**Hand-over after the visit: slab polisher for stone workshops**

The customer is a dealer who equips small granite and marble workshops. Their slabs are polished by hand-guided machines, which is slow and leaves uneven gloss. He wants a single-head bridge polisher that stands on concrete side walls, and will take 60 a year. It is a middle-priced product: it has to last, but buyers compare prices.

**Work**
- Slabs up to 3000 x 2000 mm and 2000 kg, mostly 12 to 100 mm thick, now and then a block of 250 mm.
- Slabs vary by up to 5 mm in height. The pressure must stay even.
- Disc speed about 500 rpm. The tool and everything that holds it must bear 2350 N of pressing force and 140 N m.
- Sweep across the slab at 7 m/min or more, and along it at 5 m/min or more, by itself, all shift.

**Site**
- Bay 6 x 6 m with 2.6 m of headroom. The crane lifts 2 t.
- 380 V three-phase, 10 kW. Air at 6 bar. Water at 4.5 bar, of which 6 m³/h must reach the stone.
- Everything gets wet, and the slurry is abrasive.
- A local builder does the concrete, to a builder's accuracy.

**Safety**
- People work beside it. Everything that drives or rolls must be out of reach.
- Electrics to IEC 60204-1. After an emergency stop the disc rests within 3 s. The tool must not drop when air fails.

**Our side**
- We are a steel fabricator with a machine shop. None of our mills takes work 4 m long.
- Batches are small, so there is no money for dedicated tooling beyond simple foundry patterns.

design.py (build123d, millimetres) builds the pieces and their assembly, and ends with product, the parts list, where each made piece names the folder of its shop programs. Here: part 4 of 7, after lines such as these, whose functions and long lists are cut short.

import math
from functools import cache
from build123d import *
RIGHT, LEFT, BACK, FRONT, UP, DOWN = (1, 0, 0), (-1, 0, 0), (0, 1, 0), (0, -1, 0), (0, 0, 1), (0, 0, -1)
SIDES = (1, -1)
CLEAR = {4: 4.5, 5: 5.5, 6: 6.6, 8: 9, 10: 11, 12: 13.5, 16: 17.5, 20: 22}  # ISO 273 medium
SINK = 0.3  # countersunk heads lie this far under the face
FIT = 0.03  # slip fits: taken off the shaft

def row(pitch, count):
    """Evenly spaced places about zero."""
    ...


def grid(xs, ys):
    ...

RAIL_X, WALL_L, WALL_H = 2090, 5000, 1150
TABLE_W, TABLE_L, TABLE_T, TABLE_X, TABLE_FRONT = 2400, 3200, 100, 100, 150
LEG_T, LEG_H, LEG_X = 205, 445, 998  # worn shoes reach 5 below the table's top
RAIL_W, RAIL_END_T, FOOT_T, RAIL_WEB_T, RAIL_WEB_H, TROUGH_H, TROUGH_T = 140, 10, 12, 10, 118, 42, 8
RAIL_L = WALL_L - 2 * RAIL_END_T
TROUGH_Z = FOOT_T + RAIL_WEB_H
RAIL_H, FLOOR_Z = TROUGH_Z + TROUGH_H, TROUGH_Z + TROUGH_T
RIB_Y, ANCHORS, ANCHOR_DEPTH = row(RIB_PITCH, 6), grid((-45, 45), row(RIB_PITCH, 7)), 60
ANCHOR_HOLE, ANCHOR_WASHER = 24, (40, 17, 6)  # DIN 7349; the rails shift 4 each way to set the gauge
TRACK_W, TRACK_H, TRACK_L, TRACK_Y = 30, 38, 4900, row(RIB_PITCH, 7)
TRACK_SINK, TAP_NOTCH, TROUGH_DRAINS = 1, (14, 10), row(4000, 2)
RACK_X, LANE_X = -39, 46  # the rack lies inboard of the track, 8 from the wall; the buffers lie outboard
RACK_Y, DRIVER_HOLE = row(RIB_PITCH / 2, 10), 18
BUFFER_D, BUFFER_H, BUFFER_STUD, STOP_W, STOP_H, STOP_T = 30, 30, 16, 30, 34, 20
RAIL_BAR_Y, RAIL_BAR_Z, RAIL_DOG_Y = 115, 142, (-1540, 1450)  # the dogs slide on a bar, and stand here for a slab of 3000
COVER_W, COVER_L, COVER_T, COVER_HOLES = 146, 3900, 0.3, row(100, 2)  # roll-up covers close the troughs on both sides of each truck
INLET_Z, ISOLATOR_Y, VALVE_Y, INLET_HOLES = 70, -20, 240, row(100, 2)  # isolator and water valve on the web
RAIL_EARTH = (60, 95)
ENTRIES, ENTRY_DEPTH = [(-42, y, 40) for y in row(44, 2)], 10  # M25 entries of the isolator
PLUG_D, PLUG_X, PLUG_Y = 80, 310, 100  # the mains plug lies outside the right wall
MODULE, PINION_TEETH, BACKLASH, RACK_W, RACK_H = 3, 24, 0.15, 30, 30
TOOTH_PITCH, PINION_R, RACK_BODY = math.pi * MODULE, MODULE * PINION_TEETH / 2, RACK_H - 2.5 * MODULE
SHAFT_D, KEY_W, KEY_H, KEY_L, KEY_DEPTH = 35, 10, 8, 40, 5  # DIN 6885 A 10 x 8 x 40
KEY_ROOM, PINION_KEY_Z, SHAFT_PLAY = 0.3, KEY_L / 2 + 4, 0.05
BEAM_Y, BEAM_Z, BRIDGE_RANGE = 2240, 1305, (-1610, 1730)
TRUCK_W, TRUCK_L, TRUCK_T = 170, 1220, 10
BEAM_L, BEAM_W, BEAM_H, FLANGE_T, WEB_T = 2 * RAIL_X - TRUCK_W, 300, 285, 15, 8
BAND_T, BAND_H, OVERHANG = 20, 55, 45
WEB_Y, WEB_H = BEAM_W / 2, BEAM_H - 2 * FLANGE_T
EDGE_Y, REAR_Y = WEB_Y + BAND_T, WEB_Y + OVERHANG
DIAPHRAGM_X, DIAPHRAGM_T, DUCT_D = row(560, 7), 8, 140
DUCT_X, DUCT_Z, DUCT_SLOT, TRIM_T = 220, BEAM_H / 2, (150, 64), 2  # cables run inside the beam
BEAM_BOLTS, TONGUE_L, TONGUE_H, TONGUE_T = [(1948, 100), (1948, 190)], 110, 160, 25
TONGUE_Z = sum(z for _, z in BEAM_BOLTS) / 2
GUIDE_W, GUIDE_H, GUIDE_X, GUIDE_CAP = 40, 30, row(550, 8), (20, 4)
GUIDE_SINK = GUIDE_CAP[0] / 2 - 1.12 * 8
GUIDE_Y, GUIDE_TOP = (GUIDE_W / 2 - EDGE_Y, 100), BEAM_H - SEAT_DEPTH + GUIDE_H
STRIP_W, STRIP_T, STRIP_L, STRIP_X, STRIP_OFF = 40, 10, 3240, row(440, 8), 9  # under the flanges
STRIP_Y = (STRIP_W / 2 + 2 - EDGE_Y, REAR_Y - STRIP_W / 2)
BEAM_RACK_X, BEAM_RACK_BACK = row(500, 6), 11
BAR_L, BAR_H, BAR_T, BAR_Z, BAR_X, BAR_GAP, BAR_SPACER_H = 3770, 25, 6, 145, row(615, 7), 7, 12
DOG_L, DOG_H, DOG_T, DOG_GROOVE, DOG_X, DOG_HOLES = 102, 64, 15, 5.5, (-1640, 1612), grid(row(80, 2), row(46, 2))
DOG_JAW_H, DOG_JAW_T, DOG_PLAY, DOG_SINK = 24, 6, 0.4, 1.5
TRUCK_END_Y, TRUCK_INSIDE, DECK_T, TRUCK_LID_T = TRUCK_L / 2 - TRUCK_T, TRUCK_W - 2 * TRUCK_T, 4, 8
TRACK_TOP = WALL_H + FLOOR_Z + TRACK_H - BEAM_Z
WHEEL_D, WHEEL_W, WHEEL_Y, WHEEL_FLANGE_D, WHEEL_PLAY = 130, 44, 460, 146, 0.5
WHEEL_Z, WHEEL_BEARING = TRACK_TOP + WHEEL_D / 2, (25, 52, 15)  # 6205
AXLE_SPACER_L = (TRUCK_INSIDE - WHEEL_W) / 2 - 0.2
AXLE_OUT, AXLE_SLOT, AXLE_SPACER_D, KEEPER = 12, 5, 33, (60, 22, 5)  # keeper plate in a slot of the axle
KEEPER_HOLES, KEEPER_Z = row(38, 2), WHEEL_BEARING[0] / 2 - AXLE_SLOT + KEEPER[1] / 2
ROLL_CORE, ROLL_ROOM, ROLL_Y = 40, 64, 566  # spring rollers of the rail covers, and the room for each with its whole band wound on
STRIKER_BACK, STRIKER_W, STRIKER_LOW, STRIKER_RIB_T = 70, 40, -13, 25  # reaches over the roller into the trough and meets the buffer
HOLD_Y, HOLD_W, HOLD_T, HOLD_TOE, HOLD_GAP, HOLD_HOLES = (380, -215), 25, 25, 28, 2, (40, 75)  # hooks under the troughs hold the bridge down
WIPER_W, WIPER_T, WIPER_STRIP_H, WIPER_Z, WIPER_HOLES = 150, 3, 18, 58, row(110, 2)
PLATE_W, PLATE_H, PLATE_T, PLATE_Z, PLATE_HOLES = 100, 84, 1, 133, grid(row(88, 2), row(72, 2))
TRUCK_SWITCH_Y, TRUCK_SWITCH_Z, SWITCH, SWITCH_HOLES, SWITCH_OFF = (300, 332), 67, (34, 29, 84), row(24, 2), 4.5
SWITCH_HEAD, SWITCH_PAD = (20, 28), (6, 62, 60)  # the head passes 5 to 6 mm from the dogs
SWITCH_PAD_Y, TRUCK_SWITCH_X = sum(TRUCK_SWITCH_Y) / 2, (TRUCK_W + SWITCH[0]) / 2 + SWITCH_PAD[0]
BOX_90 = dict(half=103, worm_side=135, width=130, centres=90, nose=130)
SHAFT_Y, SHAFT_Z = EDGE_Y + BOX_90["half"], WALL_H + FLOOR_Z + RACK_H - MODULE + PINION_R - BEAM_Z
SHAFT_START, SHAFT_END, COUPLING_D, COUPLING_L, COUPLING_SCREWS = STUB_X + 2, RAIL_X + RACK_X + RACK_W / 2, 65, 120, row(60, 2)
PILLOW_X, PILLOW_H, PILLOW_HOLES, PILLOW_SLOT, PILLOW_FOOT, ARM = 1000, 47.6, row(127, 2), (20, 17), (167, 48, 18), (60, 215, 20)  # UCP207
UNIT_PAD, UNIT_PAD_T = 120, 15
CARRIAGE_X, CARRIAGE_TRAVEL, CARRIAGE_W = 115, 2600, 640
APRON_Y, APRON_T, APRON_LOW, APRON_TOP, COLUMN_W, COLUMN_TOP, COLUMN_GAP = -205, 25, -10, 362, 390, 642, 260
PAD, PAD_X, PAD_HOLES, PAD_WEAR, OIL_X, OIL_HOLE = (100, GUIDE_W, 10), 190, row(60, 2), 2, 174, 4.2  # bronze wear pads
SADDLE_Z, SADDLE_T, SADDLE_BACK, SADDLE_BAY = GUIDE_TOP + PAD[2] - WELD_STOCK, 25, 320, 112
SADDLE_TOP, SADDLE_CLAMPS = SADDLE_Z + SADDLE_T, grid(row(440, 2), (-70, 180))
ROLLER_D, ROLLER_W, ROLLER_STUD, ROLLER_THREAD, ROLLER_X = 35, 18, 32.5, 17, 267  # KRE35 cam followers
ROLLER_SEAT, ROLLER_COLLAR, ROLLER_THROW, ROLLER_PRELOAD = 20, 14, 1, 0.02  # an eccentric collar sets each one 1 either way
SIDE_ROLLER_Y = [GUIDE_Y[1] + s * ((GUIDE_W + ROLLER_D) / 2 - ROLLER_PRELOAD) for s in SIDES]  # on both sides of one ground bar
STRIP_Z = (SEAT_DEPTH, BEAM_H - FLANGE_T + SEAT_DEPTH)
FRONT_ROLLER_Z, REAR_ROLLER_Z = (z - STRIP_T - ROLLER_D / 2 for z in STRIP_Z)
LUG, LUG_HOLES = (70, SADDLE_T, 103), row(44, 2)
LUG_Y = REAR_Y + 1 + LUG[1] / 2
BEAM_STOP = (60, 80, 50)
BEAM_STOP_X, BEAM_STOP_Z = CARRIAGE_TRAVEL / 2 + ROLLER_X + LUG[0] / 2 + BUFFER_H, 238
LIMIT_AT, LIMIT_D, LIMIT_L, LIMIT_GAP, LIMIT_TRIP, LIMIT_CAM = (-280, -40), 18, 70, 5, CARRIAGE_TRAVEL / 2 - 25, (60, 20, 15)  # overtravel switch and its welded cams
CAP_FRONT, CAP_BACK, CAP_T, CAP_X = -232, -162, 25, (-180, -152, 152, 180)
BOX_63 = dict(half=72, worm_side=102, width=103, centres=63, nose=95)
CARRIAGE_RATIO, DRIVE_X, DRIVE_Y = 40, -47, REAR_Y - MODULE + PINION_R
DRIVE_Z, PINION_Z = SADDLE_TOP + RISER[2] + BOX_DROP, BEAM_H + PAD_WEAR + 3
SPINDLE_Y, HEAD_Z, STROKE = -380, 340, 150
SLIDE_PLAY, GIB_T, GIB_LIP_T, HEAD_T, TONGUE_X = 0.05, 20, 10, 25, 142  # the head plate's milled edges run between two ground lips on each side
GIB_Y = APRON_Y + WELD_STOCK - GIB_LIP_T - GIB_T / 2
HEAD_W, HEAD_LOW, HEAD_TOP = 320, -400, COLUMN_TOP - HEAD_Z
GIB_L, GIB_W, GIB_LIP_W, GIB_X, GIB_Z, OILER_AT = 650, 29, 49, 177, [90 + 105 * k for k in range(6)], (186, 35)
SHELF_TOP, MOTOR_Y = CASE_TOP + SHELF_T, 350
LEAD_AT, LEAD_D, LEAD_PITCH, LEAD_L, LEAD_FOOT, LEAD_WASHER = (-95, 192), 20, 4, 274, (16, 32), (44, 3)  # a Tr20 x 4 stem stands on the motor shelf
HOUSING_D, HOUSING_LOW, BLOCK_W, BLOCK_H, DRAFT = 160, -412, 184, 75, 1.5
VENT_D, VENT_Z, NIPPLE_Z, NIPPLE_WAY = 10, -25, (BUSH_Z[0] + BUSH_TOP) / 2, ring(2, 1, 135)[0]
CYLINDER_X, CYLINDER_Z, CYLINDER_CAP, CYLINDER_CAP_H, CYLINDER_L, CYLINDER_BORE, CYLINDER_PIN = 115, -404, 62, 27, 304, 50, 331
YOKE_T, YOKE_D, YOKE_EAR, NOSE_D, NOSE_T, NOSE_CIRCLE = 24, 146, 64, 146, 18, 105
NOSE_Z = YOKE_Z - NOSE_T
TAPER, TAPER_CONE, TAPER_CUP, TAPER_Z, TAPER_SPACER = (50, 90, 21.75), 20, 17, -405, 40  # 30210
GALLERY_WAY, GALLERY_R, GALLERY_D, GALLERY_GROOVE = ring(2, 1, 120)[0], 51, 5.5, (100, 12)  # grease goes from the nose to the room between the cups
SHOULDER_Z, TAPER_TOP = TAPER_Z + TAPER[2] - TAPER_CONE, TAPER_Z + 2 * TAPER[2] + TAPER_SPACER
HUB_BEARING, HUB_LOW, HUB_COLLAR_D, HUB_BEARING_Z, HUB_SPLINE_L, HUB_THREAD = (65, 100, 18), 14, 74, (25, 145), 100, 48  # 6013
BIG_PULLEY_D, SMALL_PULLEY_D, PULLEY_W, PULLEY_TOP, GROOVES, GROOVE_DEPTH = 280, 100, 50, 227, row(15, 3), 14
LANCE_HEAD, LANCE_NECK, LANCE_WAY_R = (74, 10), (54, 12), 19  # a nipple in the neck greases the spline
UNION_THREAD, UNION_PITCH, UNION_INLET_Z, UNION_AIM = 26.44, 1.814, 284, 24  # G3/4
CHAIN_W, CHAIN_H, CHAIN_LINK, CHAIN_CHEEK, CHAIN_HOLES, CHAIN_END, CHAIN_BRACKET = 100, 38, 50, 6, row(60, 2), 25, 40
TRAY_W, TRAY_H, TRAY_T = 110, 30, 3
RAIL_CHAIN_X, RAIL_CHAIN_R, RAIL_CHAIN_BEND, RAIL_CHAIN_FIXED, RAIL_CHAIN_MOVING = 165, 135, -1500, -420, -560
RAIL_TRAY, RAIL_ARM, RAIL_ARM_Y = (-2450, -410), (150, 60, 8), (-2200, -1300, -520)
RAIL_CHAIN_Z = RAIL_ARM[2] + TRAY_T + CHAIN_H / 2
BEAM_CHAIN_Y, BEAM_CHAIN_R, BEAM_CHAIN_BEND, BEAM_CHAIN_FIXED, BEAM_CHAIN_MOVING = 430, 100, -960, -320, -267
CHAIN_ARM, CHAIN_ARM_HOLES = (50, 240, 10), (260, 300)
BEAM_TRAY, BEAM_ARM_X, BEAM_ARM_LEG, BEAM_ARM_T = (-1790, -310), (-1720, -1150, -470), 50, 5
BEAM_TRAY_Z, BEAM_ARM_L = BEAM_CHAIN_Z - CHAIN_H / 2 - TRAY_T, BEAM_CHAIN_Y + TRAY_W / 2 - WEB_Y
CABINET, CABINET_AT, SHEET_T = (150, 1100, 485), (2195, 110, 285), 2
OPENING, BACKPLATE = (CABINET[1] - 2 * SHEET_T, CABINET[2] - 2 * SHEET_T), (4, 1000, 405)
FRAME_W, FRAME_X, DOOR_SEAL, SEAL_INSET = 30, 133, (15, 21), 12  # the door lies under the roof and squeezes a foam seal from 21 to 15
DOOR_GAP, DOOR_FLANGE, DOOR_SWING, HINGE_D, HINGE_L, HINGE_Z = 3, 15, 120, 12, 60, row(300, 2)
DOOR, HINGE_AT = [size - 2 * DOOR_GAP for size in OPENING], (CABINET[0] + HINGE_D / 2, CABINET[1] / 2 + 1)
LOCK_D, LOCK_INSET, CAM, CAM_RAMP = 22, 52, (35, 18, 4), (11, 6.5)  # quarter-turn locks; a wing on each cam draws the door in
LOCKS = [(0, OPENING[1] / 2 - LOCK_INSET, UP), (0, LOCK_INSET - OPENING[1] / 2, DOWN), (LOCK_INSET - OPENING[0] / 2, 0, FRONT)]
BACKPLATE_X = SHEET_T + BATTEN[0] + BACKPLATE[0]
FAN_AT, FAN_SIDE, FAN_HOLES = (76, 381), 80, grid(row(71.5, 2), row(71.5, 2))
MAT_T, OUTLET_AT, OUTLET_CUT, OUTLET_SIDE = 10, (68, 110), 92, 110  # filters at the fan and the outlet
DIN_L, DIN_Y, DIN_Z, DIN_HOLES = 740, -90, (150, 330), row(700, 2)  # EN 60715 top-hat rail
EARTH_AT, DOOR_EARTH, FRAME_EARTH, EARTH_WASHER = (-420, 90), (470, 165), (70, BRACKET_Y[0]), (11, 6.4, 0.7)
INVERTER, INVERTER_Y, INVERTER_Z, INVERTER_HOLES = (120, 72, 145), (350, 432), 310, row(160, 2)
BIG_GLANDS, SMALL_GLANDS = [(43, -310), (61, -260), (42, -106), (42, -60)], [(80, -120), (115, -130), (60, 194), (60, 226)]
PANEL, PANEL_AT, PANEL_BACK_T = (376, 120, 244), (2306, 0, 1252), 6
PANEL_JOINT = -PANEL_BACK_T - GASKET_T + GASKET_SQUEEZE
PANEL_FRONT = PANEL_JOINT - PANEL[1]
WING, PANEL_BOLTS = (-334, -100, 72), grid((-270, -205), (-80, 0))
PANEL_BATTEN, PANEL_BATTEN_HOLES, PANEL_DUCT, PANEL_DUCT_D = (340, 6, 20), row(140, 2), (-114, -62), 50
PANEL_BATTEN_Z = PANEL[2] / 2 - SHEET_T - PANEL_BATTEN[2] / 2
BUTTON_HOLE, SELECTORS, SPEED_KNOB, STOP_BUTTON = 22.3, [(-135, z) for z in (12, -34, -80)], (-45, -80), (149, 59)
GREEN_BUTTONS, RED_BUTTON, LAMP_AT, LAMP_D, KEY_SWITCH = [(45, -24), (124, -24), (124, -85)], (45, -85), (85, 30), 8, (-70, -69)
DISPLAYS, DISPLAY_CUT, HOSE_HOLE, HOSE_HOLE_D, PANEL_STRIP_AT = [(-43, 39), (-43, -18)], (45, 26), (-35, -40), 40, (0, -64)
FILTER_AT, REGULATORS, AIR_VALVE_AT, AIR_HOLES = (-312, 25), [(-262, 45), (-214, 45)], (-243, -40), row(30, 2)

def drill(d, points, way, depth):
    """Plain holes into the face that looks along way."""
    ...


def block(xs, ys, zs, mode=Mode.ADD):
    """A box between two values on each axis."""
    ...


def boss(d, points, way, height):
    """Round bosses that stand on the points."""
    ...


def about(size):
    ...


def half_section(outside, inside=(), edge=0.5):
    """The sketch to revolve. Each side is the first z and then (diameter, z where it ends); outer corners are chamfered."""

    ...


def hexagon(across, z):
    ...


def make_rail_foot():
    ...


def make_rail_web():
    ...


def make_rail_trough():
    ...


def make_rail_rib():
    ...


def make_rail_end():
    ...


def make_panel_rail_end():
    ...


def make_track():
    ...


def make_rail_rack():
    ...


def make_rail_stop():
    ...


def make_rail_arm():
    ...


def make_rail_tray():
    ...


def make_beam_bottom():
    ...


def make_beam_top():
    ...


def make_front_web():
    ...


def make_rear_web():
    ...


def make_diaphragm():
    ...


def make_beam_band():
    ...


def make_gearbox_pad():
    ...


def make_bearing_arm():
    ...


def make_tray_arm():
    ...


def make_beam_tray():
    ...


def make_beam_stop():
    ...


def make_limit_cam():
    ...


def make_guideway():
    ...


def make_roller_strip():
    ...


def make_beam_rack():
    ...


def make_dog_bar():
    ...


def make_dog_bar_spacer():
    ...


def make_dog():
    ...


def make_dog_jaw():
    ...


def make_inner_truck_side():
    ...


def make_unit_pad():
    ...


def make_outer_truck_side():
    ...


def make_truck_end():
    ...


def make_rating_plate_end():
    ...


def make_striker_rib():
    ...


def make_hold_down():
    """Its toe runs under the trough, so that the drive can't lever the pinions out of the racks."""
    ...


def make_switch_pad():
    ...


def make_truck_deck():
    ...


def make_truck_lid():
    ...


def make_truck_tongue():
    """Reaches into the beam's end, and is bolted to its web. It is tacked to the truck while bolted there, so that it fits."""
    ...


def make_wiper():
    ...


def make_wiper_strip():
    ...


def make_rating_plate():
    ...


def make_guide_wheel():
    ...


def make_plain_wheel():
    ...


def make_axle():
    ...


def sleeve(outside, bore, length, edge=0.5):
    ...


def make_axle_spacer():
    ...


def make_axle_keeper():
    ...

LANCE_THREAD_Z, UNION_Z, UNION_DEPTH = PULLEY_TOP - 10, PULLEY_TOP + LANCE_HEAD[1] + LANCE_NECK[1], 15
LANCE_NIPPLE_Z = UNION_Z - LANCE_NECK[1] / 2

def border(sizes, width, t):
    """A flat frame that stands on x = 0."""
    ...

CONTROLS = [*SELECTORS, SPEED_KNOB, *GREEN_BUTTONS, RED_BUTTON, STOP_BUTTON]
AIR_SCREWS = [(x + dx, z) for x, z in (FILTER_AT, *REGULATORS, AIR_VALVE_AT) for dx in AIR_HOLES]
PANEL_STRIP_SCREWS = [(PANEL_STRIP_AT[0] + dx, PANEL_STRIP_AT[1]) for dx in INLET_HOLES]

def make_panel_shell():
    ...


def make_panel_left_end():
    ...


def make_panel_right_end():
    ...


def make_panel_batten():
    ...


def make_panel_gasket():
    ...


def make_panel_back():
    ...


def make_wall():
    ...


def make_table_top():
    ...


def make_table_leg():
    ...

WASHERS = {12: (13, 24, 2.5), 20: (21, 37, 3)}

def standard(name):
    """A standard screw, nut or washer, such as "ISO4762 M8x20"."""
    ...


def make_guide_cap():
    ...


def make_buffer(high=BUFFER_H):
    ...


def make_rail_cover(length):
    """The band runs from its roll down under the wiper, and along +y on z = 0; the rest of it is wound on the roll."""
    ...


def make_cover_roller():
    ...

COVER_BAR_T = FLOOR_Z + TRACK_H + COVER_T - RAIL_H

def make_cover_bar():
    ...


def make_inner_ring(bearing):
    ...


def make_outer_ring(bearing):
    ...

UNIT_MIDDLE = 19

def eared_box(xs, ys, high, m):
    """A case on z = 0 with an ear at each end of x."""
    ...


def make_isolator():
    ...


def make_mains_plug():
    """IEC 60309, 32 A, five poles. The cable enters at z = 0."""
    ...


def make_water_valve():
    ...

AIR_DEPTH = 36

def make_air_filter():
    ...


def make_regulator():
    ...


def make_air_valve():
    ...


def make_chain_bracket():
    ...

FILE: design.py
def make_chain(radius, lower, upper):
    """A cable chain with its fixed bracket: its bend is about y, and both runs lead toward +x."""
    half, cheek, bar = CHAIN_H / 2, CHAIN_CHEEK, 3
    runs = [(x, s * radius, 90 - 90 * s) for s, length in ((1, upper), (-1, lower)) for x in range(CHAIN_LINK // 2, round(length) - CHAIN_LINK - 5, CHAIN_LINK)]
    count = round(math.pi * radius / CHAIN_LINK)
    bend = [(-radius * math.sin(a), radius * math.cos(a), -math.degrees(a)) for a in (math.pi * (k + 0.5) / count for k in range(count))]
    links = [Location((x, 0, z), (0, turn, 0)) for x, z, turn in runs + bend]
    with BuildPart() as chain:
        with BuildSketch(Plane.XZ.offset(CHAIN_W / 2 - cheek), Plane.XZ.offset(-CHAIN_W / 2)):
            Circle(radius + half)
            Circle(radius - half, mode=Mode.SUBTRACT)
            split(bisect_by=Plane.YZ, keep=Keep.BOTTOM)
            for z, length in ((radius, upper), (-radius, lower)):
                with Locations((0, z)):
                    Rectangle(length - CHAIN_BRACKET, CHAIN_H, align=(Align.MIN, Align.CENTER))
            with Locations(*[(x, z) for x, z, _ in runs + bend]):
                Rectangle(11, 11, mode=Mode.SUBTRACT)
        extrude(amount=cheek)
        with Locations(*[link * Pos(0, 0, s * (half - bar / 2 - 1)) for link in links for s in SIDES]):
            Box(0.55 * CHAIN_LINK, CHAIN_W - cheek, bar)
        with Locations((lower - CHAIN_END, 0, -radius - half)):
            add(make_chain_bracket())
    return chain.part


def make_switch():
    with BuildPart() as switch:
        with BuildSketch(Plane.XZ.offset(-SWITCH_OFF)):
            RectangleRounded(SWITCH[0], SWITCH[2], 12)
        extrude(amount=SWITCH[1] / 2, both=True)
        boss(12, [(0, SWITCH_OFF, 0)], UP, SWITCH[2] / 2 + 8)
        with Locations((0, SWITCH_OFF, 0)):
            Box(SWITCH_HEAD[0], SWITCH_HEAD[0], SWITCH[2] / 2 + SWITCH_HEAD[1], align=(Align.CENTER, Align.CENTER, Align.MAX))
        drill(CLEAR[5], [(SWITCH[0] / 2, 0, z) for z in SWITCH_HOLES], RIGHT, SWITCH[0])
    return switch.part


def make_limit_switch():
    with BuildPart() as switch:
        revolve(half_section([0, (LIMIT_D, LIMIT_L - 10), (12, LIMIT_L)]))
    return switch.part


def make_gland(m, bore):
    with BuildPart() as gland:
        revolve(half_section([-9, (m, 0), (m + 4, 26)], edge=1.5))
        extrude(hexagon(m + 5, 0), amount=6, dir=UP)
        drill(bore, [(0, 0, 26)], UP, 35)
    return gland.part


def make_gland_nut(m):
    with BuildPart() as nut:
        extrude(hexagon(m + 5, 0), amount=4, dir=UP)
        drill(m, [(0, 0, 0)], DOWN, 4)
    return nut.part


def make_grommet(d, t):
    with BuildPart() as grommet:
        revolve(half_section([-t / 2 - 2, (d + 5, -t / 2), (d, t / 2), (d + 5, t / 2 + 2)], [-t / 2 - 2, (d - 5, t / 2 + 2)]))
    return grommet.part


def make_edge_trim(t):
    """Lines a cable slot in a plate that is t thick."""
    with BuildPart() as trim:
        with BuildSketch():
            SlotOverall(*DUCT_SLOT)
        extrude(amount=t / 2, both=True)
        with BuildSketch(Plane.XY.offset(t / 2), Plane.XY.offset(-t / 2 - TRIM_T)):
            SlotOverall(*(size + 3 * TRIM_T for size in DUCT_SLOT))
        extrude(amount=TRIM_T)
        with BuildSketch():
            SlotOverall(*(size - 2 * TRIM_T for size in DUCT_SLOT))
        extrude(amount=t, both=True, mode=Mode.SUBTRACT)
    return trim.part


def make_din_rail():
    with BuildPart() as rail:
        block((0, 7.5), about(DIN_L), about(27))
        block((6.5, 7.5), about(DIN_L), about(35))
        block((1, 7.5), about(DIN_L), about(25), Mode.SUBTRACT)
        drill(CLEAR[4], [(0, y, 0) for y in DIN_HOLES], LEFT, 1)
    return rail.part


def make_din_device(wide, high, deep, poles):
    """A unit that clips on the top-hat rail, with a row of terminals above and below."""
    with BuildPart() as device:
        block((4, 0.75 * deep), about(wide), about(high))
        block((4, deep), about(wide), about(0.5 * high))
        block((4, 7.5), about(wide), about(27.4), Mode.SUBTRACT)
        block((6.5, 7.5), about(wide), about(35), Mode.SUBTRACT)
        drill(5, [(0.75 * deep, y, s * 0.38 * high) for y, s in grid(row(wide / poles, poles), SIDES)], RIGHT, 4)
    return device.part


def make_inverter():
    deep, wide, high = INVERTER
    with BuildPart() as inverter:
        block((0, 3), about(wide), (INVERTER_HOLES[0] - 7, INVERTER_HOLES[1] + 7))
        block((0, deep), about(wide), about(high))
        with Locations(*[(22, y, 0) for y in row(9, 7)]):
            Box(30, 4, high, mode=Mode.SUBTRACT)  # heat sink
        drill(CLEAR[4], [(0, 0, z) for z in INVERTER_HOLES], LEFT, 3)
    return inverter.part


def make_fan():
    with BuildPart() as fan:
        with BuildSketch():
            RectangleRounded(FAN_SIDE, FAN_SIDE, 4)
            Circle(FAN_SIDE / 2 - 2, mode=Mode.SUBTRACT)
            Circle(16)
            with PolarLocations(FAN_SIDE / 4, 7):
                Rectangle(FAN_SIDE / 2 - 2, 12)
        extrude(amount=25)
        drill(4, [(x, y, 0) for x, y in FAN_HOLES], DOWN, 25)
    return fan.part


def make_fan_guard():
    with BuildPart() as guard:
        with BuildSketch():
            for r in range(FAN_SIDE // 2 - 2, 8, -7):
                Circle(r)
                Circle(r - 4, mode=Mode.SUBTRACT)
            with PolarLocations(0, 2, 45, 180):
                SlotCenterToCenter(2 * math.hypot(*FAN_HOLES[0]), 8)
        extrude(amount=2)
        drill(CLEAR[4], [(x, y, 0) for x, y in FAN_HOLES], DOWN, 2)
    return guard.part


def make_fan_filter():
    with BuildPart() as mat:
        with BuildSketch():
            RectangleRounded(FAN_SIDE, FAN_SIDE, 4)
        extrude(amount=MAT_T)
        drill(FAN_SIDE - 4, [(0, 0, MAT_T)], UP, 2)
        drill(CLEAR[4], [(x, y, 0) for x, y in FAN_HOLES], DOWN, MAT_T)
    return mat.part


def make_outlet_filter():
    """Its louvres shed water downward, toward -y."""
    with BuildPart() as outlet:
        block(about(OUTLET_CUT), about(OUTLET_CUT), (-12, 0))
        with BuildSketch():
            RectangleRounded(OUTLET_SIDE, OUTLET_SIDE, 4)
        extrude(amount=8)
        with Locations(*[Location((0, y, 8), (45, 0, 0)) for y in row(12, 7)]):
            Box(OUTLET_CUT - 8, 4, 16, mode=Mode.SUBTRACT)
    return outlet.part


def make_door_seal():
    return border([size - 2 * SEAL_INSET for size in OPENING], *DOOR_SEAL)


def make_fixed_hinge():
    """The lower half, with the pin, a flag for the cabinet's rear and a stop for the door's face."""
    r = HINGE_D / 2
    with BuildPart() as half:
        revolve(half_section([-HINGE_L / 2, (HINGE_D, 0), (7, 22)], edge=1))
        block((-20, 0), (-1, 2), (-HINGE_L / 2, 0))
        with Locations(Rot(0, 0, DOOR_SWING)):
            block((-r, 0), (-20, -2), (-HINGE_L / 2, -1))
    return half.part


def make_moving_hinge():
    r = HINGE_D / 2
    with BuildPart() as half:
        revolve(half_section([0, (HINGE_D, HINGE_L / 2)], edge=1))
        block((-r, 3 - r), (-28, 0), (1, HINGE_L / 2))
        drill(7.1, [(0, 0, 0)], DOWN, 24)
    return half.part


CAM_Z = FRAME_X - SHEET_T - CABINET[0]


def make_door_lock():
    """The housing, on the door's face at z = 0."""
    with BuildPart() as housing:
        revolve(half_section([CAM_Z + 0.1, (LOCK_D, 0), (28, 5)], [CAM_Z + 0.1, (12.1, -4), (17.1, 5)]))
    return housing.part


def make_lock_spindle():
    with BuildPart() as spindle:
        revolve(half_section([CAM_Z, (12, -4), (17, 0)], edge=0))
        block(about(7), about(7), (CAM_Z - CAM[2] + 0.2, 4))
        drill(5, [(0, 0, CAM_Z - CAM[2])], DOWN, 12)
    return spindle.part


def make_lock_cam():
    with BuildPart() as cam:
        with BuildSketch(Plane.XY.offset(CAM_Z)):
            Circle(CAM[1] / 2)
            Rectangle(CAM[0], CAM[1], align=(Align.MIN, Align.CENTER))
            Rectangle(7.05, 7.05, mode=Mode.SUBTRACT)
        extrude(amount=-CAM[2])
        edge = -CAM[1] / 2
        with BuildSketch(Plane.YZ.offset(CAM[1])):
            Polygon((edge, CAM_Z), (edge - CAM_RAMP[0], CAM_Z - CAM_RAMP[1]), (edge - CAM_RAMP[0], CAM_Z - CAM_RAMP[1] - CAM[2]), (edge, CAM_Z - CAM[2]), align=None)
        extrude(amount=CAM[0] - CAM[1])
    return cam.part


def make_control(d, high, grip=False):
    """The head of a 22 mm control, on the panel at z = 0."""
    with BuildPart() as head:
        revolve(half_section([-13, (22, 0), (29, 8), *([(20, 18)] if d > 29 else []), (d, high)], edge=1.5))
        if grip:
            block(about(7), about(24), (8, high + 10))
    return head.part


CONTACT_DEPTH = 46


def make_contact_block():
    with BuildPart() as contacts:
        block(about(30), about(38), (-CONTACT_DEPTH, -SHEET_T))
        drill(22, [(0, 0, -SHEET_T)], UP, 13)
    return contacts.part


def make_display():
    with BuildPart() as display:
        block(about(DISPLAY_CUT[0] + 5), about(DISPLAY_CUT[1] + 5), (0, 3))
        block(about(DISPLAY_CUT[0]), about(DISPLAY_CUT[1]), (-CONTACT_DEPTH, 0))
        block(about(DISPLAY_CUT[0] - 6), about(DISPLAY_CUT[1] - 8), (2.5, 3), Mode.SUBTRACT)
    return display.part


def make_lamp():
    with BuildPart() as lamp:
        revolve(half_section([-CONTACT_DEPTH, (LAMP_D + 0.2, 0), (LAMP_D + 4, 5)], edge=1))
    return lamp.part


def make_panel_strip():
    return eared_box(84, 24, 56, 4)


if __name__ == "__main__":
    RAILS = [Location((s * RAIL_X, WALL_L / 2, WALL_H), (0, 0, 90 - 90 * s)) for s in SIDES]
    RAIL = RAILS[0]
    BRIDGE = Pos(0, BEAM_Y, BEAM_Z)
    TRUCKS = {s: BRIDGE * Pos(s * RAIL_X, 0, 0) for s in SIDES}
    CARRIAGE = BRIDGE * Pos(CARRIAGE_X, 0, 0)
    HEAD = CARRIAGE * Pos(0, SPINDLE_Y, HEAD_Z)
    BOX = BRIDGE * Pos(*CABINET_AT)
    DESK = Pos(*PANEL_AT)
    places = {}

    def copies(name, part, where):
        places[name] = list(where)
        return [p * part for p in places[name]]

    def at(frame, *points):
        return [frame * Pos(*p) for p in points]

    def toward(frames, points, way, x=None):
        """Places in each frame, with their z along way."""
        return [f * Location(Plane(origin=p, z_dir=way, x_dir=x)) for f in (frames if isinstance(frames, list) else [frames]) for p in points]

    def both(places_on):
        return [p for s in SIDES for p in places_on(s)]

    def on_rails(*points):
        return [p for rail in RAILS for p in at(rail, *points)]

    # Where parts turn or shake, screws and plain nuts go in with medium threadlocker; pipe threads go in with sealant.
    FASTENERS = {
        "Anchor bolt": "ISO4017 M16x60", "Track screw": "ISO10642 M8x45", "Rail rack screw": "ISO4762 M8x20", "Cover bar screw": "ISO10642 M4x12", "Inlet screw": "ISO4762 M6x12",
        "Beam bolt": "ISO4017 M20x35", "Beam washer": "ISO7089 M20", "Guideway screw": "ISO10642 M8x35", "Strip screw": "ISO10642 M6x20", "Beam rack screw": "ISO10642 M6x40",
        "Dog bar screw": "ISO10642 M6x20", "Dog screw": "ISO10642 M6x20", "Wiper screw": "ISO7380 M5x12", "Rating plate screw": "ISO7380 M4x8", "Keeper screw": "ISO4762 M6x12",
        "Truck switch screw": "ISO4762 M5x50", "Bridge gearbox bolt": "ISO4762 M12x30", "Pillow block bolt": "ISO4762 M12x40", "Flange unit bolt": "ISO4762 M12x30", "Coupling screw": "ISO4026 M8x12", "Insert screw": "ISO4026 M8x8",
        "Pinion screw": "ISO4026 M6x8", "Shaft end screw": "ISO4762 M8x20", "Gearbox flange screw": "ISO10642 M10x50", "Gearbox flange nut": "ISO7040 M10", "Riser bolt": "ISO4017 M12x45", "Riser washer": "ISO7089 M12",
        "Pad screw": "ISO10642 M6x20", "Roller nut": "ISO4035 M16x1.5", "Hook screw": "ISO4762 M10x65", "Lug screw": "ISO4762 M10x40", "Chain arm screw": "ISO7380 M8x25", "Gib screw": "ISO4762 M10x60",
        "Cap screw": "ISO10642 M10x40", "Guard screw": "ISO7380 M6x12", "Carriage switch screw": "ISO4762 M5x40", "Pump screw": "ISO4762 M6x20", "Small box screw": "ISO4762 M5x55",
        "Setting lock nut": "ISO4035 M16", "Housing bolt": "ISO4762 M12x55", "Nose screw": "ISO4762 M6x55", "Rod nut": "ISO4035 M16x1.5",
        "Clevis bolt": "ISO4762 M12x60", "Clevis nut": "ISO7040 M12", "Motor bolt": "ISO4017 M12x55", "Motor washer": "ISO7089 M12", "Motor nut": "ISO7040 M12", "Pulley screw": "ISO4026 M8x16",
        "Case screw": "ISO7380 M6x12", "Neck bolt": "ISO4762 M10x35", "Coupler screw": "ISO4762 M10x25", "Shoe bolt": "ISO4017 M10x30", "Tray screw": "ISO10642 M6x16", "Tray nut": "ISO7040 M6", "Chain screw": "ISO10642 M6x16",
        "Cabinet bolt": "ISO7380 M8x16", "Backplate screw": "ISO7380 M6x10", "Cam screw": "ISO7380 M5x8", "DIN rail screw": "ISO7380 M4x6", "Inverter screw": "ISO7380 M4x8", "Fan screw": "ISO7380 M4x25",
        "Panel bolt": "ISO7380 M8x16", "Panel screw": "ISO10642 M5x16", "Air set screw": "ISO4762 M4x40", "Panel strip screw": "ISO7380 M4x10", "Earth screw": "ISO7380 M6x12", "Earth nut": "ISO4032 M6",
        "Cover roller screw": "ISO4762 M6x20", "Hold-down bolt": "ISO4762 M10x35", "Way wiper screw": "ISO7380 M5x12", "Gib nut": "ISO4035 M8", "Slide lock bolt": "ISO4017 M10x35",
        "Jack screw": "ISO4017 M10x100", "Jack nut": "ISO4032 M10", "Belt floor screw": "ISO7380 M6x12",
        "Shaft guard screw": "ISO7380 M6x12", "Pinion guard screw": "ISO7380 M6x12", "Roller guard screw": "ISO7380 M4x8",
    }

    def screws(name, where):
        return copies(name, standard(FASTENERS[name]), where)

    # Places that several pieces share
    side_x, end_y = (TRUCK_W - TRUCK_T) / 2, TRUCK_END_Y + TRUCK_T / 2
    stop_y = [BEAM_Y - WALL_L / 2 + travel + s * (TRUCK_END_Y - STRIKER_BACK + BUFFER_H + STOP_T / 2) for s, travel in zip((-1, 1), BRIDGE_RANGE)]

    rail_stops = {y: both(lambda s: [Pos(s * (RAIL_X + LANE_X), WALL_L / 2 + y, WALL_H + FLOOR_Z + STOP_H / 2)]) for y in stop_y}
    truck_ends = {(s, e): TRUCKS[s] * Location((0, e * end_y, 0), (0, 0, 90 - 90 * s)) for s, e in grid(SIDES, SIDES)}
    wipers = [TRUCKS[s] * Location((0, e * TRUCK_L / 2, WIPER_Z), (0, 0, 90 + 90 * e)) for s, e in grid(SIDES, SIDES)]
    axles = both(lambda s: toward(TRUCKS[s], [(0, e * WHEEL_Y, WHEEL_Z) for e in SIDES], (s, 0, 0), UP))
    wheel_bearings = [p for axle in axles for p in at(axle, (0, 0, -WHEEL_W / 2), (0, 0, WHEEL_W / 2 - WHEEL_BEARING[2]))]
    keepers = both(lambda s: at(TRUCKS[s], *[(s * (TRUCK_W + KEEPER[2]) / 2, e * WHEEL_Y, WHEEL_Z + KEEPER_Z) for e in SIDES]))
    beam_bolts = both(lambda e: toward(BRIDGE, [(s * x, e * WEB_Y, z) for s in SIDES for x, z in BEAM_BOLTS], (0, e, 0)))
    bars = [BRIDGE * Pos(0, -WEB_Y, BAR_Z), RAIL * Location((RAIL_W / 2, RAIL_BAR_Y, RAIL_BAR_Z), (0, 0, 90))]
    dogs = [p for bar, xs in zip(bars, (DOG_X, [y - RAIL_BAR_Y for y in RAIL_DOG_Y])) for p in toward(bar, [(x, DOG_GROOVE - BAR_GAP - BAR_T, 0) for x in xs], FRONT, RIGHT)]
    covers = {e: both(lambda s: [TRUCKS[s] * Location((0, e * ROLL_Y, TRACK_TOP), (0, 0, 90 - 90 * e))]) for e in SIDES}
    cover_rollers = toward(covers[-1] + covers[1], [(0, 0, ROLL_ROOM / 2)], RIGHT)
    hold_downs = [TRUCKS[s] * Location((-s * TRUCK_W / 2, y, 0), (0, 0, 90 - 90 * s)) for s, y in grid(SIDES, HOLD_Y)]
    shaft = BRIDGE * Pos(0, SHAFT_Y, SHAFT_Z) * Rot(-math.degrees((BEAM_Y + SHAFT_Y - WALL_L / 2) / PINION_R), 0, 0)
    shafts, couplings = (both(lambda s: toward(shaft, [(s * x, 0, 0)], (s, 0, 0), DOWN)) for x in (SHAFT_START, SHAFT_START - 1))
    drive = CARRIAGE * Pos(DRIVE_X, DRIVE_Y, PINION_Z) * Rot(0, 0, -90 - math.degrees(CARRIAGE_X / PINION_R))
    pinions = both(lambda s: toward(shaft, [(s * SHAFT_END, 0, 0)], (-s, 0, 0), DOWN)) + [drive]
    pillows = both(lambda s: toward(BRIDGE, [(s * PILLOW_X, SHAFT_Y, SHAFT_Z)], (s, 0, 0), UP))
    units = both(lambda s: toward(BRIDGE, [(s * (BEAM_L / 2 - UNIT_PAD_T - UNIT_MIDDLE), SHAFT_Y, SHAFT_Z)], (-s, 0, 0), UP))
    bridge_box = toward(BRIDGE, [(0, SHAFT_Y, SHAFT_Z)], LEFT, FRONT)
    bridge_motor = toward(bridge_box, [(-BOX_90["nose"], BOX_90["centres"], 0)], LEFT, BACK)
    carriage_box = at(CARRIAGE, (DRIVE_X, DRIVE_Y, DRIVE_Z))
    carriage_motor = toward(carriage_box, [(-BOX_63["nose"], BOX_63["centres"], 0)], LEFT, UP)
    riser = CARRIAGE * Pos(DRIVE_X, DRIVE_Y, SADDLE_TOP)
    pads = [CARRIAGE * Location((s * PAD_X, y, GUIDE_TOP), (0, 0, 90 - 90 * s)) for s, y in grid(SIDES, GUIDE_Y)]
    roller_pairs = [*[(y, SADDLE_Z, DOWN) for y in SIDE_ROLLER_Y], (-EDGE_Y, FRONT_ROLLER_Z, BACK), (LUG_Y - LUG[1] / 2, REAR_ROLLER_Z, FRONT)]
    rollers = [p for y, z, way in roller_pairs for s in SIDES for p in toward(CARRIAGE, [(s * (ROLLER_X - ROLLER_THROW), y, z)], way, (s, 0, 0))]
    way_wipers = [CARRIAGE * Location((s * CARRIAGE_W / 2, y, SADDLE_Z + SADDLE_T / 2), (0, 0, 90 * s)) for s, y in grid(SIDES, GUIDE_Y)]
    gibs = both(lambda s: [CARRIAGE * Location((s * GIB_X, GIB_Y, APRON_LOW), (0, 0, 90 - 90 * s))])
    gib_strips = [gib * Pos(HEAD_W / 2 - GIB_X, 0, 0) for gib in gibs]
    lips = [Pos(0, e * (GIB_T + GIB_LIP_T) / 2, 0) * gib for e in SIDES for gib in gibs]
    lip_y = GIB_Y - GIB_T / 2 - GIB_LIP_T
    lead = HEAD * Pos(*LEAD_AT, HEAD_TOP + CAP_T + LEAD_WASHER[1])
    motor = HEAD * Pos(0, MOTOR_Y, SHELF_TOP)
    small_pulley = HEAD * Location((0, MOTOR_Y, PULLEY_TOP - PULLEY_W), (0, 0, 180))
    cylinders = both(lambda s: [HEAD * Location((s * CYLINDER_X, 0, CYLINDER_Z), (0, 0, 90 - 90 * s))])
    tapers = [HEAD * Pos(0, 0, TAPER_Z), HEAD * Location((0, 0, TAPER_TOP), (180, 0, 0))]
    hub_bearings = at(HEAD, *[(0, 0, z) for z in HUB_BEARING_Z])
    union = HEAD * Location((0, 0, UNION_Z), (0, 0, -UNION_AIM))
    NIPPLES = [(NIPPLE_WAY, HOUSING_D, NIPPLE_Z), (GALLERY_WAY, NOSE_D, NOSE_Z + NOSE_T / 2), (RIGHT[:2], LANCE_NECK[0], LANCE_NIPPLE_Z)]  # bushes, taper bearings, spline
    rail_chain = RAIL * Location((RAIL_CHAIN_X, RAIL_CHAIN_BEND, RAIL_CHAIN_Z + RAIL_CHAIN_R), (0, 0, 90))
    truck_arm = RAIL * Pos(TRUCK_W / 2, RAIL_CHAIN_MOVING - CHAIN_END, RAIL_CHAIN_Z + 2 * RAIL_CHAIN_R - CHAIN_H / 2)
    chain_arm = CARRIAGE * Pos(BEAM_CHAIN_MOVING - CHAIN_END, BEAM_CHAIN_Y, SADDLE_TOP)
    chain_ends = [truck_arm * Location((RAIL_CHAIN_X - TRUCK_W / 2, 0, 0), (0, 0, 90)), chain_arm * Pos(0, 0, CHAIN_ARM[2])]
    tray_ends = [RAIL * Location((RAIL_CHAIN_X, RAIL_CHAIN_FIXED - CHAIN_END, RAIL_ARM[2] + TRAY_T), (0, 0, 90)), BRIDGE * Pos(BEAM_CHAIN_FIXED - CHAIN_END, BEAM_CHAIN_Y, BEAM_TRAY_Z + TRAY_T)]
    inlets = toward(RAIL, [(RAIL_WEB_T / 2, y, INLET_Z) for y in (ISOLATOR_Y, VALVE_Y)], RIGHT, BACK)
    backplate = BOX * Pos(BACKPLATE_X, 0, 0)
    earths = (toward(backplate, [(0, *EARTH_AT)], RIGHT) + toward(BOX, [(CABINET[0], *DOOR_EARTH)], RIGHT) + at(BOX, (*FRAME_EARTH, SHEET_T))
              + toward(RAIL, [(RAIL_WEB_T / 2, *RAIL_EARTH)], RIGHT))  # masked from the paint, each with a serrated washer
    door = BOX * Pos(CABINET[0], 0, CABINET[2] / 2)
    hinges = at(BOX, *[(*HINGE_AT, CABINET[2] / 2 + z) for z in HINGE_Z])
    locks = [p for y, z, way in LOCKS for p in toward(door, [(0, y, z)], RIGHT, way)]
    fan_y, grub_top = -CABINET[1] / 2, (SHAFT_D - SHAFT_PLAY) / 2 + 8
    big_glands, small_glands = (toward(BOX, [(x, y, 0) for x, y in glands], DOWN) for glands in (BIG_GLANDS, SMALL_GLANDS))
    key_switch = toward(DESK, [(PANEL[0] / 2, *KEY_SWITCH)], RIGHT, BACK)

    def on_panel(*points):
        return toward(DESK, [(x, PANEL_FRONT, z) for x, z in points], FRONT, RIGHT)

    def on_wing(*points):
        return at(DESK, *[(x, -PANEL_BACK_T, z) for x, z in points])

    DEVICES = {  # width, height, depth, poles, places along the rail
        "Breaker": (90, 84, 76, 5, [-410]), "Drive breaker": (54, 84, 76, 3, [-336]), "Contactor": (45, 78, 88, 4, [-284, -237, -190, -143, -96]), "Overload relay": (45, 70, 92, 3, [-49]), "Brake module": (45, 74, 114, 4, [-2]),
        "Control breaker": (36, 84, 76, 2, [41]), "Power supply": (40, 110, 110, 3, [81]), "Safety relay": (45, 100, 114, 6, [126]), "Controller": (120, 90, 76, 20, [211]), "Terminal strip": (610, 56, 84, 72, [-44]),
    }

    def devices(name):
        return copies(name, make_din_device(*DEVICES[name][:4]), at(backplate, *[(0, y, DIN_Z[name != "Terminal strip"]) for y in DEVICES[name][4]]))

    assembly = Compound(children=[
        *copies("Wall", make_wall(), on_rails((0, 0, -WALL_H))),  # Wall
        *copies("Table leg", make_table_leg(), [Pos(TABLE_X + s * LEG_X, TABLE_FRONT, 0) for s in SIDES]),  # Table leg
        *copies("Table top", make_table_top(), [Pos(TABLE_X, TABLE_FRONT, LEG_H)]),  # Table top
        *copies("Rail foot", make_rail_foot(), RAILS),  # Rail foot
        *copies("Rail web", make_rail_web(), on_rails((0, 0, FOOT_T))),  # Rail web
        *copies("Rail trough", make_rail_trough(), on_rails((0, 0, TROUGH_Z))),  # Rail trough
        *copies("Rail rib", make_rail_rib(), [rail * Location((s * RAIL_WEB_T / 2, y, FOOT_T), (0, 0, 90 - 90 * s)) for rail in RAILS for s, y in grid(SIDES, RIB_Y)]),  # Rail rib
        *copies("Rail end", make_rail_end(), on_rails(*[(0, s * (RAIL_L + RAIL_END_T) / 2, 0) for s in (-1, 1)])[1:]),  # Rail end
        *copies("Panel rail end", make_panel_rail_end(), at(RAIL, (0, -(RAIL_L + RAIL_END_T) / 2, 0))),  # Panel rail end
        *copies("Rail stop", make_rail_stop(), [p for y in stop_y for p in rail_stops[y]]),  # Rail stop
        *copies("Rail buffer", make_buffer(), [p for y, e in zip(stop_y, SIDES) for p in toward(rail_stops[y], [(0, e * STOP_T / 2, 0)], (0, e, 0))]),  # Rail buffer
        *copies("Track", make_track(), on_rails((0, 0, FLOOR_Z))),  # Track
        *screws("Track screw", on_rails(*[(0, y, FLOOR_Z + TRACK_H - TRACK_SINK) for y in TRACK_Y])),  # Track screw
        *copies("Rail rack", make_rail_rack(), toward(RAILS, [(RACK_X, 0, FLOOR_Z)], UP, BACK)),  # Rail rack
        *screws("Rail rack screw", toward(RAILS, [(RACK_X, y, TROUGH_Z) for y in RACK_Y], DOWN)),  # Rail rack screw
        *copies("Anchor washer", sleeve(*ANCHOR_WASHER, 0), on_rails(*[(x, y, FOOT_T) for x, y in ANCHORS])),  # Anchor washer
        *screws("Anchor bolt", on_rails(*[(x, y, FOOT_T + ANCHOR_WASHER[2]) for x, y in ANCHORS])),  # Anchor bolt
        *copies("Front rail cover", make_rail_cover(BEAM_Y - ROLL_Y - RAIL_END_T), covers[-1]),  # Front rail cover
        *copies("Rear rail cover", make_rail_cover(WALL_L - BEAM_Y - ROLL_Y - RAIL_END_T), covers[1]),  # Rear rail cover
        *copies("Cover bar", make_cover_bar(), [Pos(s * RAIL_X, (WALL_L + e * (RAIL_L + RAIL_END_T)) / 2, WALL_H + RAIL_H) for e, s in grid((-1, 1), SIDES)]),  # Cover bar
        *screws("Cover bar screw", toward(places["Cover bar"], [(x, 0, COVER_BAR_T) for x in COVER_HOLES], UP)),  # Cover bar screw
        *copies("Cover roller", make_cover_roller(), cover_rollers),  # Cover roller
        *screws("Cover roller screw", both(lambda s: toward(cover_rollers, [(0, 0, s * TRUCK_W / 2)], (0, 0, s)))),  # Cover roller screw
        *copies("Rail arm", make_rail_arm(), at(RAIL, *[(RAIL_W / 2, y, 0) for y in RAIL_ARM_Y])),  # Rail arm
        *copies("Rail tray", make_rail_tray(), toward(RAIL, [(RAIL_CHAIN_X, RAIL_TRAY[0], RAIL_ARM[2])], UP, BACK)),  # Rail tray
        *copies("Isolator", make_isolator(), inlets[:1]),  # Isolator
        *copies("Inlet gland", make_gland(25, 18.4), toward(inlets[0], ENTRIES, LEFT)),  # Inlet gland
        *copies("Mains plug", make_mains_plug(), toward(RAIL, [(PLUG_X, PLUG_Y, PLUG_D / 2 - WALL_H)], BACK)),  # Mains plug
        *copies("Water valve", make_water_valve(), inlets[1:]),  # Water valve
        *screws("Inlet screw", toward(inlets, [(x, 0, 4) for x in INLET_HOLES], UP)),  # Inlet screw
        *copies("Panel back", make_panel_back(), [DESK]),  # Panel back
        *screws("Panel bolt", toward(on_wing(*PANEL_BOLTS), [(0, 0, 0)], FRONT)),  # Panel bolt
        *copies("Panel shell", make_panel_shell(), [DESK]),  # Panel shell
        *copies("Panel left end", make_panel_left_end(), at(DESK, ((SHEET_T - PANEL[0]) / 2, 0, 0))),  # Panel left end
        *copies("Panel right end", make_panel_right_end(), at(DESK, ((PANEL[0] - SHEET_T) / 2, 0, 0))),  # Panel right end
        *copies("Panel batten", make_panel_batten(), at(DESK, *[(0, PANEL_JOINT, s * PANEL_BATTEN_Z) for s in SIDES])),  # Panel batten
        *copies("Panel gasket", make_panel_gasket(), on_wing((0, 0))),  # Panel gasket
        *screws("Panel screw", toward(DESK, [(x, -SINK, s * PANEL_BATTEN_Z) for s, x in grid(SIDES, PANEL_BATTEN_HOLES)], BACK)),  # Panel screw
        *copies("Grommet", make_grommet(HOSE_HOLE_D, SHEET_T), toward(DESK, [((SHEET_T - PANEL[0]) / 2, *HOSE_HOLE)], LEFT)),  # Grommet
        *copies("Duct grommet", make_grommet(PANEL_DUCT_D, PANEL_BACK_T), toward(DESK, [(PANEL_DUCT[0], -PANEL_BACK_T / 2, PANEL_DUCT[1])], BACK)),  # Duct grommet
        *copies("Selector", make_control(22, 14, True), on_panel(*SELECTORS)),  # Selector
        *copies("Speed knob", make_control(20, 22), on_panel(SPEED_KNOB)),  # Speed knob
        *copies("Green button", make_control(23, 12), on_panel(*GREEN_BUTTONS)),  # Green button
        *copies("Red button", make_control(23, 12), on_panel(RED_BUTTON)),  # Red button
        *copies("Stop button", make_control(34, 36), on_panel(STOP_BUTTON)),  # Stop button
        *copies("Key switch", make_control(18, 16), key_switch),  # Key switch
        *copies("Contact block", make_contact_block(), on_panel(*CONTROLS) + key_switch),  # Contact block
        *copies("Display", make_display(), on_panel(*DISPLAYS)),  # Display
        *copies("Lamp", make_lamp(), on_panel(LAMP_AT)),  # Lamp
        *copies("Panel strip", make_panel_strip(), toward(on_wing(PANEL_STRIP_AT), [(0, 0, 0)], FRONT, RIGHT)),  # Panel strip
        *screws("Panel strip screw", toward(on_wing(*PANEL_STRIP_SCREWS), [(0, -4, 0)], FRONT)),  # Panel strip screw
        *copies("Air filter", make_air_filter(), on_wing(FILTER_AT)),  # Air filter
        *copies("Regulator", make_regulator(), on_wing(*REGULATORS)),  # Regulator
        *copies("Air valve", make_air_valve(), on_wing(AIR_VALVE_AT)),  # Air valve
        *screws("Air set screw", toward(on_wing(*AIR_SCREWS), [(0, -AIR_DEPTH, 0)], FRONT)),  # Air set screw
        *copies("Rail chain", make_chain(RAIL_CHAIN_R, RAIL_CHAIN_FIXED - RAIL_CHAIN_BEND, RAIL_CHAIN_MOVING - RAIL_CHAIN_BEND), [rail_chain]),  # Rail chain
        *copies("Rail chain end", make_chain_bracket(), chain_ends[:1]),  # Rail chain end
        *screws("Tray screw", toward(tray_ends, [(0, y, CHAIN_CHEEK - SINK) for y in CHAIN_HOLES], UP)),  # Tray screw
        *screws("Tray nut", toward(tray_ends, [(0, y, -TRAY_T) for y in CHAIN_HOLES], DOWN)),  # Tray nut
        *screws("Chain screw", toward(chain_ends, [(0, y, CHAIN_CHEEK - SINK) for y in CHAIN_HOLES], UP)),  # Chain screw
        *copies("Beam bottom", make_beam_bottom(), [BRIDGE]),  # Beam bottom
        *copies("Front web", make_front_web(), at(BRIDGE, (0, WEB_T / 2 - WEB_Y, 0))),  # Front web
        *copies("Rear web", make_rear_web(), at(BRIDGE, (0, WEB_Y - WEB_T / 2, 0))),  # Rear web
        *copies("Diaphragm", make_diaphragm(), at(BRIDGE, *[(x, 0, DUCT_Z) for x in DIAPHRAGM_X])),  # Diaphragm
        *copies("Beam top", make_beam_top(), at(BRIDGE, (0, 0, BEAM_H - FLANGE_T))),  # Beam top
        *copies("Beam band", make_beam_band(), at(BRIDGE, *[(0, -WEB_Y - BAND_T / 2, DUCT_Z + s * (WEB_H - BAND_H) / 2) for s in SIDES])),  # Beam band
        *copies("Gearbox pad", make_gearbox_pad(), at(BRIDGE, (0, WEB_Y, FLANGE_T))),  # Gearbox pad
        *copies("Bearing arm", make_bearing_arm(), at(BRIDGE, *[(s * PILLOW_X, WEB_Y, SHAFT_Z + PILLOW_H) for s in SIDES])),  # Bearing arm
        *copies("Tray arm", make_tray_arm(), at(BRIDGE, *[(x, WEB_Y, BEAM_TRAY_Z) for x in BEAM_ARM_X])),  # Tray arm
        *copies("Beam tray", make_beam_tray(), at(BRIDGE, (BEAM_TRAY[0], BEAM_CHAIN_Y, BEAM_TRAY_Z))),  # Beam tray
        *copies("Beam stop", make_beam_stop(), at(BRIDGE, *[(s * (BEAM_STOP_X + BEAM_STOP[0] / 2), WEB_Y, BEAM_H - FLANGE_T) for s in SIDES])),  # Beam stop
        *copies("Beam buffer", make_buffer(), both(lambda s: toward(BRIDGE, [(s * BEAM_STOP_X, LUG_Y, BEAM_STOP_Z)], (-s, 0, 0)))),  # Beam buffer
        *copies("Web edge trim", make_edge_trim(WEB_T), toward(BRIDGE, [(s * DUCT_X, WEB_Y - WEB_T / 2, DUCT_Z) for s in SIDES], BACK, RIGHT)),  # Web edge trim
        *copies("Limit cam", make_limit_cam(), at(BRIDGE, *[(LIMIT_AT[0] + s * (LIMIT_TRIP + LIMIT_CAM[0] / 2), LIMIT_AT[1], BEAM_H) for s in SIDES])),  # Limit cam
        *copies("Guideway", make_guideway(), at(BRIDGE, *[(0, y, GUIDE_TOP - GUIDE_H) for y in GUIDE_Y])),  # Guideway
        *copies("Guideway cap", make_guide_cap(), at(BRIDGE, *[(x, y, GUIDE_TOP) for x, y in grid(GUIDE_X, GUIDE_Y)])),  # Guideway cap
        *screws("Guideway screw", toward(places["Guideway cap"], [(0, 0, -GUIDE_CAP[1] - GUIDE_SINK)], UP)),  # Guideway screw
        *copies("Roller strip", make_roller_strip(), [BRIDGE * Location((0, y, z), (0, 0, turn)) for y, z, turn in zip(STRIP_Y, STRIP_Z, (0, 180))]),  # Roller strip
        *screws("Strip screw", toward(places["Roller strip"], [(x, STRIP_OFF, SINK - STRIP_T) for x in STRIP_X], DOWN)),  # Strip screw
        *copies("Beam rack", make_beam_rack(), toward(BRIDGE, [(DRIVE_X, REAR_Y - RACK_H, BEAM_H + RACK_W / 2)], BACK, RIGHT)),  # Beam rack
        *screws("Beam rack screw", toward(places["Beam rack"], [(x, SINK - RACK_W / 2, BEAM_RACK_BACK) for x in BEAM_RACK_X], FRONT)),  # Beam rack screw
        *copies("Dog bar spacer", make_dog_bar_spacer(), bars),  # Dog bar spacer
        *copies("Dog bar", make_dog_bar(), [bar * Pos(0, -BAR_GAP, 0) for bar in bars]),  # Dog bar
        *screws("Dog bar screw", toward(places["Dog bar"], [(x, SINK - BAR_T, 0) for x in BAR_X], FRONT)),  # Dog bar screw
        *copies("Dog", make_dog(), dogs[:2]),  # Dog
        *copies("Rail dog", make_dog(), dogs[2:]),  # Rail dog
        *copies("Dog jaw", make_dog_jaw(), [dog * Location((0, 0, DOG_GROOVE - BAR_T), (0, 0, turn)) for dog in dogs for turn in (0, 180)]),  # Dog jaw
        *screws("Dog screw", toward(dogs, [(x, y, DOG_T - DOG_SINK) for x, y in DOG_HOLES], UP)),  # Dog screw
        *copies("Inner truck side", make_inner_truck_side(), both(lambda s: at(TRUCKS[s], (-s * side_x, 0, 0)))),  # Inner truck side
        *copies("Outer truck side", make_outer_truck_side(), both(lambda s: at(TRUCKS[s], (s * side_x, 0, 0)))),  # Outer truck side
        *copies("Truck end", make_truck_end(), [p for key, p in truck_ends.items() if key != (1, -1)]),  # Truck end
        *copies("Rating plate end", make_rating_plate_end(), [truck_ends[1, -1]]),  # Rating plate end
        *copies("Striker rib", make_striker_rib(), [TRUCKS[s] * Location((s * LANE_X, e * TRUCK_END_Y, 0), (0, 0, 90 + 90 * e)) for s, e in grid(SIDES, SIDES)]),  # Striker rib
        *copies("Hold-down", make_hold_down(), hold_downs),  # Hold-down
        *screws("Hold-down bolt", toward(hold_downs, [(-HOLD_W, 0, z) for z in HOLD_HOLES], LEFT)),  # Hold-down bolt
        *copies("Unit pad", make_unit_pad(), both(lambda s: toward(BRIDGE, [(s * BEAM_L / 2, SHAFT_Y, SHAFT_Z)], (-s, 0, 0), UP))),  # Unit pad
        *copies("Truck edge trim", make_edge_trim(TRUCK_T), both(lambda s: toward(TRUCKS[1], [(s * side_x, 0, DUCT_Z)], (s, 0, 0), BACK))),  # Truck edge trim
        *copies("Truck deck", make_truck_deck(), [TRUCKS[s] * Rot(0, 0, turn) for s in SIDES for turn in (0, 180)]),  # Truck deck
        *copies("Truck lid", make_truck_lid(), both(lambda s: at(TRUCKS[s], (0, 0, GUIDE_TOP)))),  # Truck lid
        *copies("Truck tongue", make_truck_tongue(), [BRIDGE * Location((s * BEAM_L / 2, e * (WEB_Y - WEB_T - TONGUE_T / 2 - FIT), TONGUE_Z), (0, 0, 90 - 90 * s)) for s, e in grid(SIDES, SIDES)]),  # Truck tongue
        *screws("Beam washer", beam_bolts),  # Beam washer
        *screws("Beam bolt", toward(beam_bolts, [(0, 0, WASHERS[20][2])], UP)),  # Beam bolt
        *copies("Wiper", make_wiper(), wipers),  # Wiper
        *copies("Wiper strip", make_wiper_strip(), [p * Pos(0, -WIPER_T, 0) for p in wipers]),  # Wiper strip
        *screws("Wiper screw", toward(wipers, [(x, -2 * WIPER_T, 0) for x in WIPER_HOLES], FRONT)),  # Wiper screw
        *copies("Rating plate", make_rating_plate(), at(TRUCKS[1], (0, -TRUCK_L / 2, PLATE_Z))),  # Rating plate
        *screws("Rating plate screw", toward(places["Rating plate"], [(x, -PLATE_T, z) for x, z in PLATE_HOLES], FRONT)),  # Rating plate screw
        *copies("Axle", make_axle(), axles),  # Axle
        *copies("Axle spacer", make_axle_spacer(), [p for axle in axles for p in at(axle, (0, 0, -WHEEL_W / 2 - AXLE_SPACER_L), (0, 0, WHEEL_W / 2))]),  # Axle spacer
        *copies("Axle keeper", make_axle_keeper(), keepers),  # Axle keeper
        *screws("Keeper screw", [p for k, s in zip(keepers, (1, 1, -1, -1)) for p in toward(k, [(s * KEEPER[2] / 2, y, 0) for y in KEEPER_HOLES], (s, 0, 0))]),  # Keeper screw
        *copies("Plain wheel", make_plain_wheel(), axles[:2]),  # Plain wheel
        *copies("Guide wheel", make_guide_wheel(), axles[2:]),  # Guide wheel
        *copies("Wheel inner ring", make_inner_ring(WHEEL_BEARING), wheel_bearings),  # Wheel inner ring
        *copies("Wheel outer ring", make_outer_ring(WHEEL_BEARING), wheel_bearings),  # Wheel outer ring
        *copies("Switch pad", make_switch_pad(), at(TRUCKS[1], (TRUCK_W / 2, SWITCH_PAD_Y, TRUCK_SWITCH_Z))),  # Switch pad
        *copies("Truck switch", make_switch(), at(TRUCKS[1], *[(TRUCK_SWITCH_X, y, TRUCK_SWITCH_Z) for y in TRUCK_SWITCH_Y])),  # Truck switch
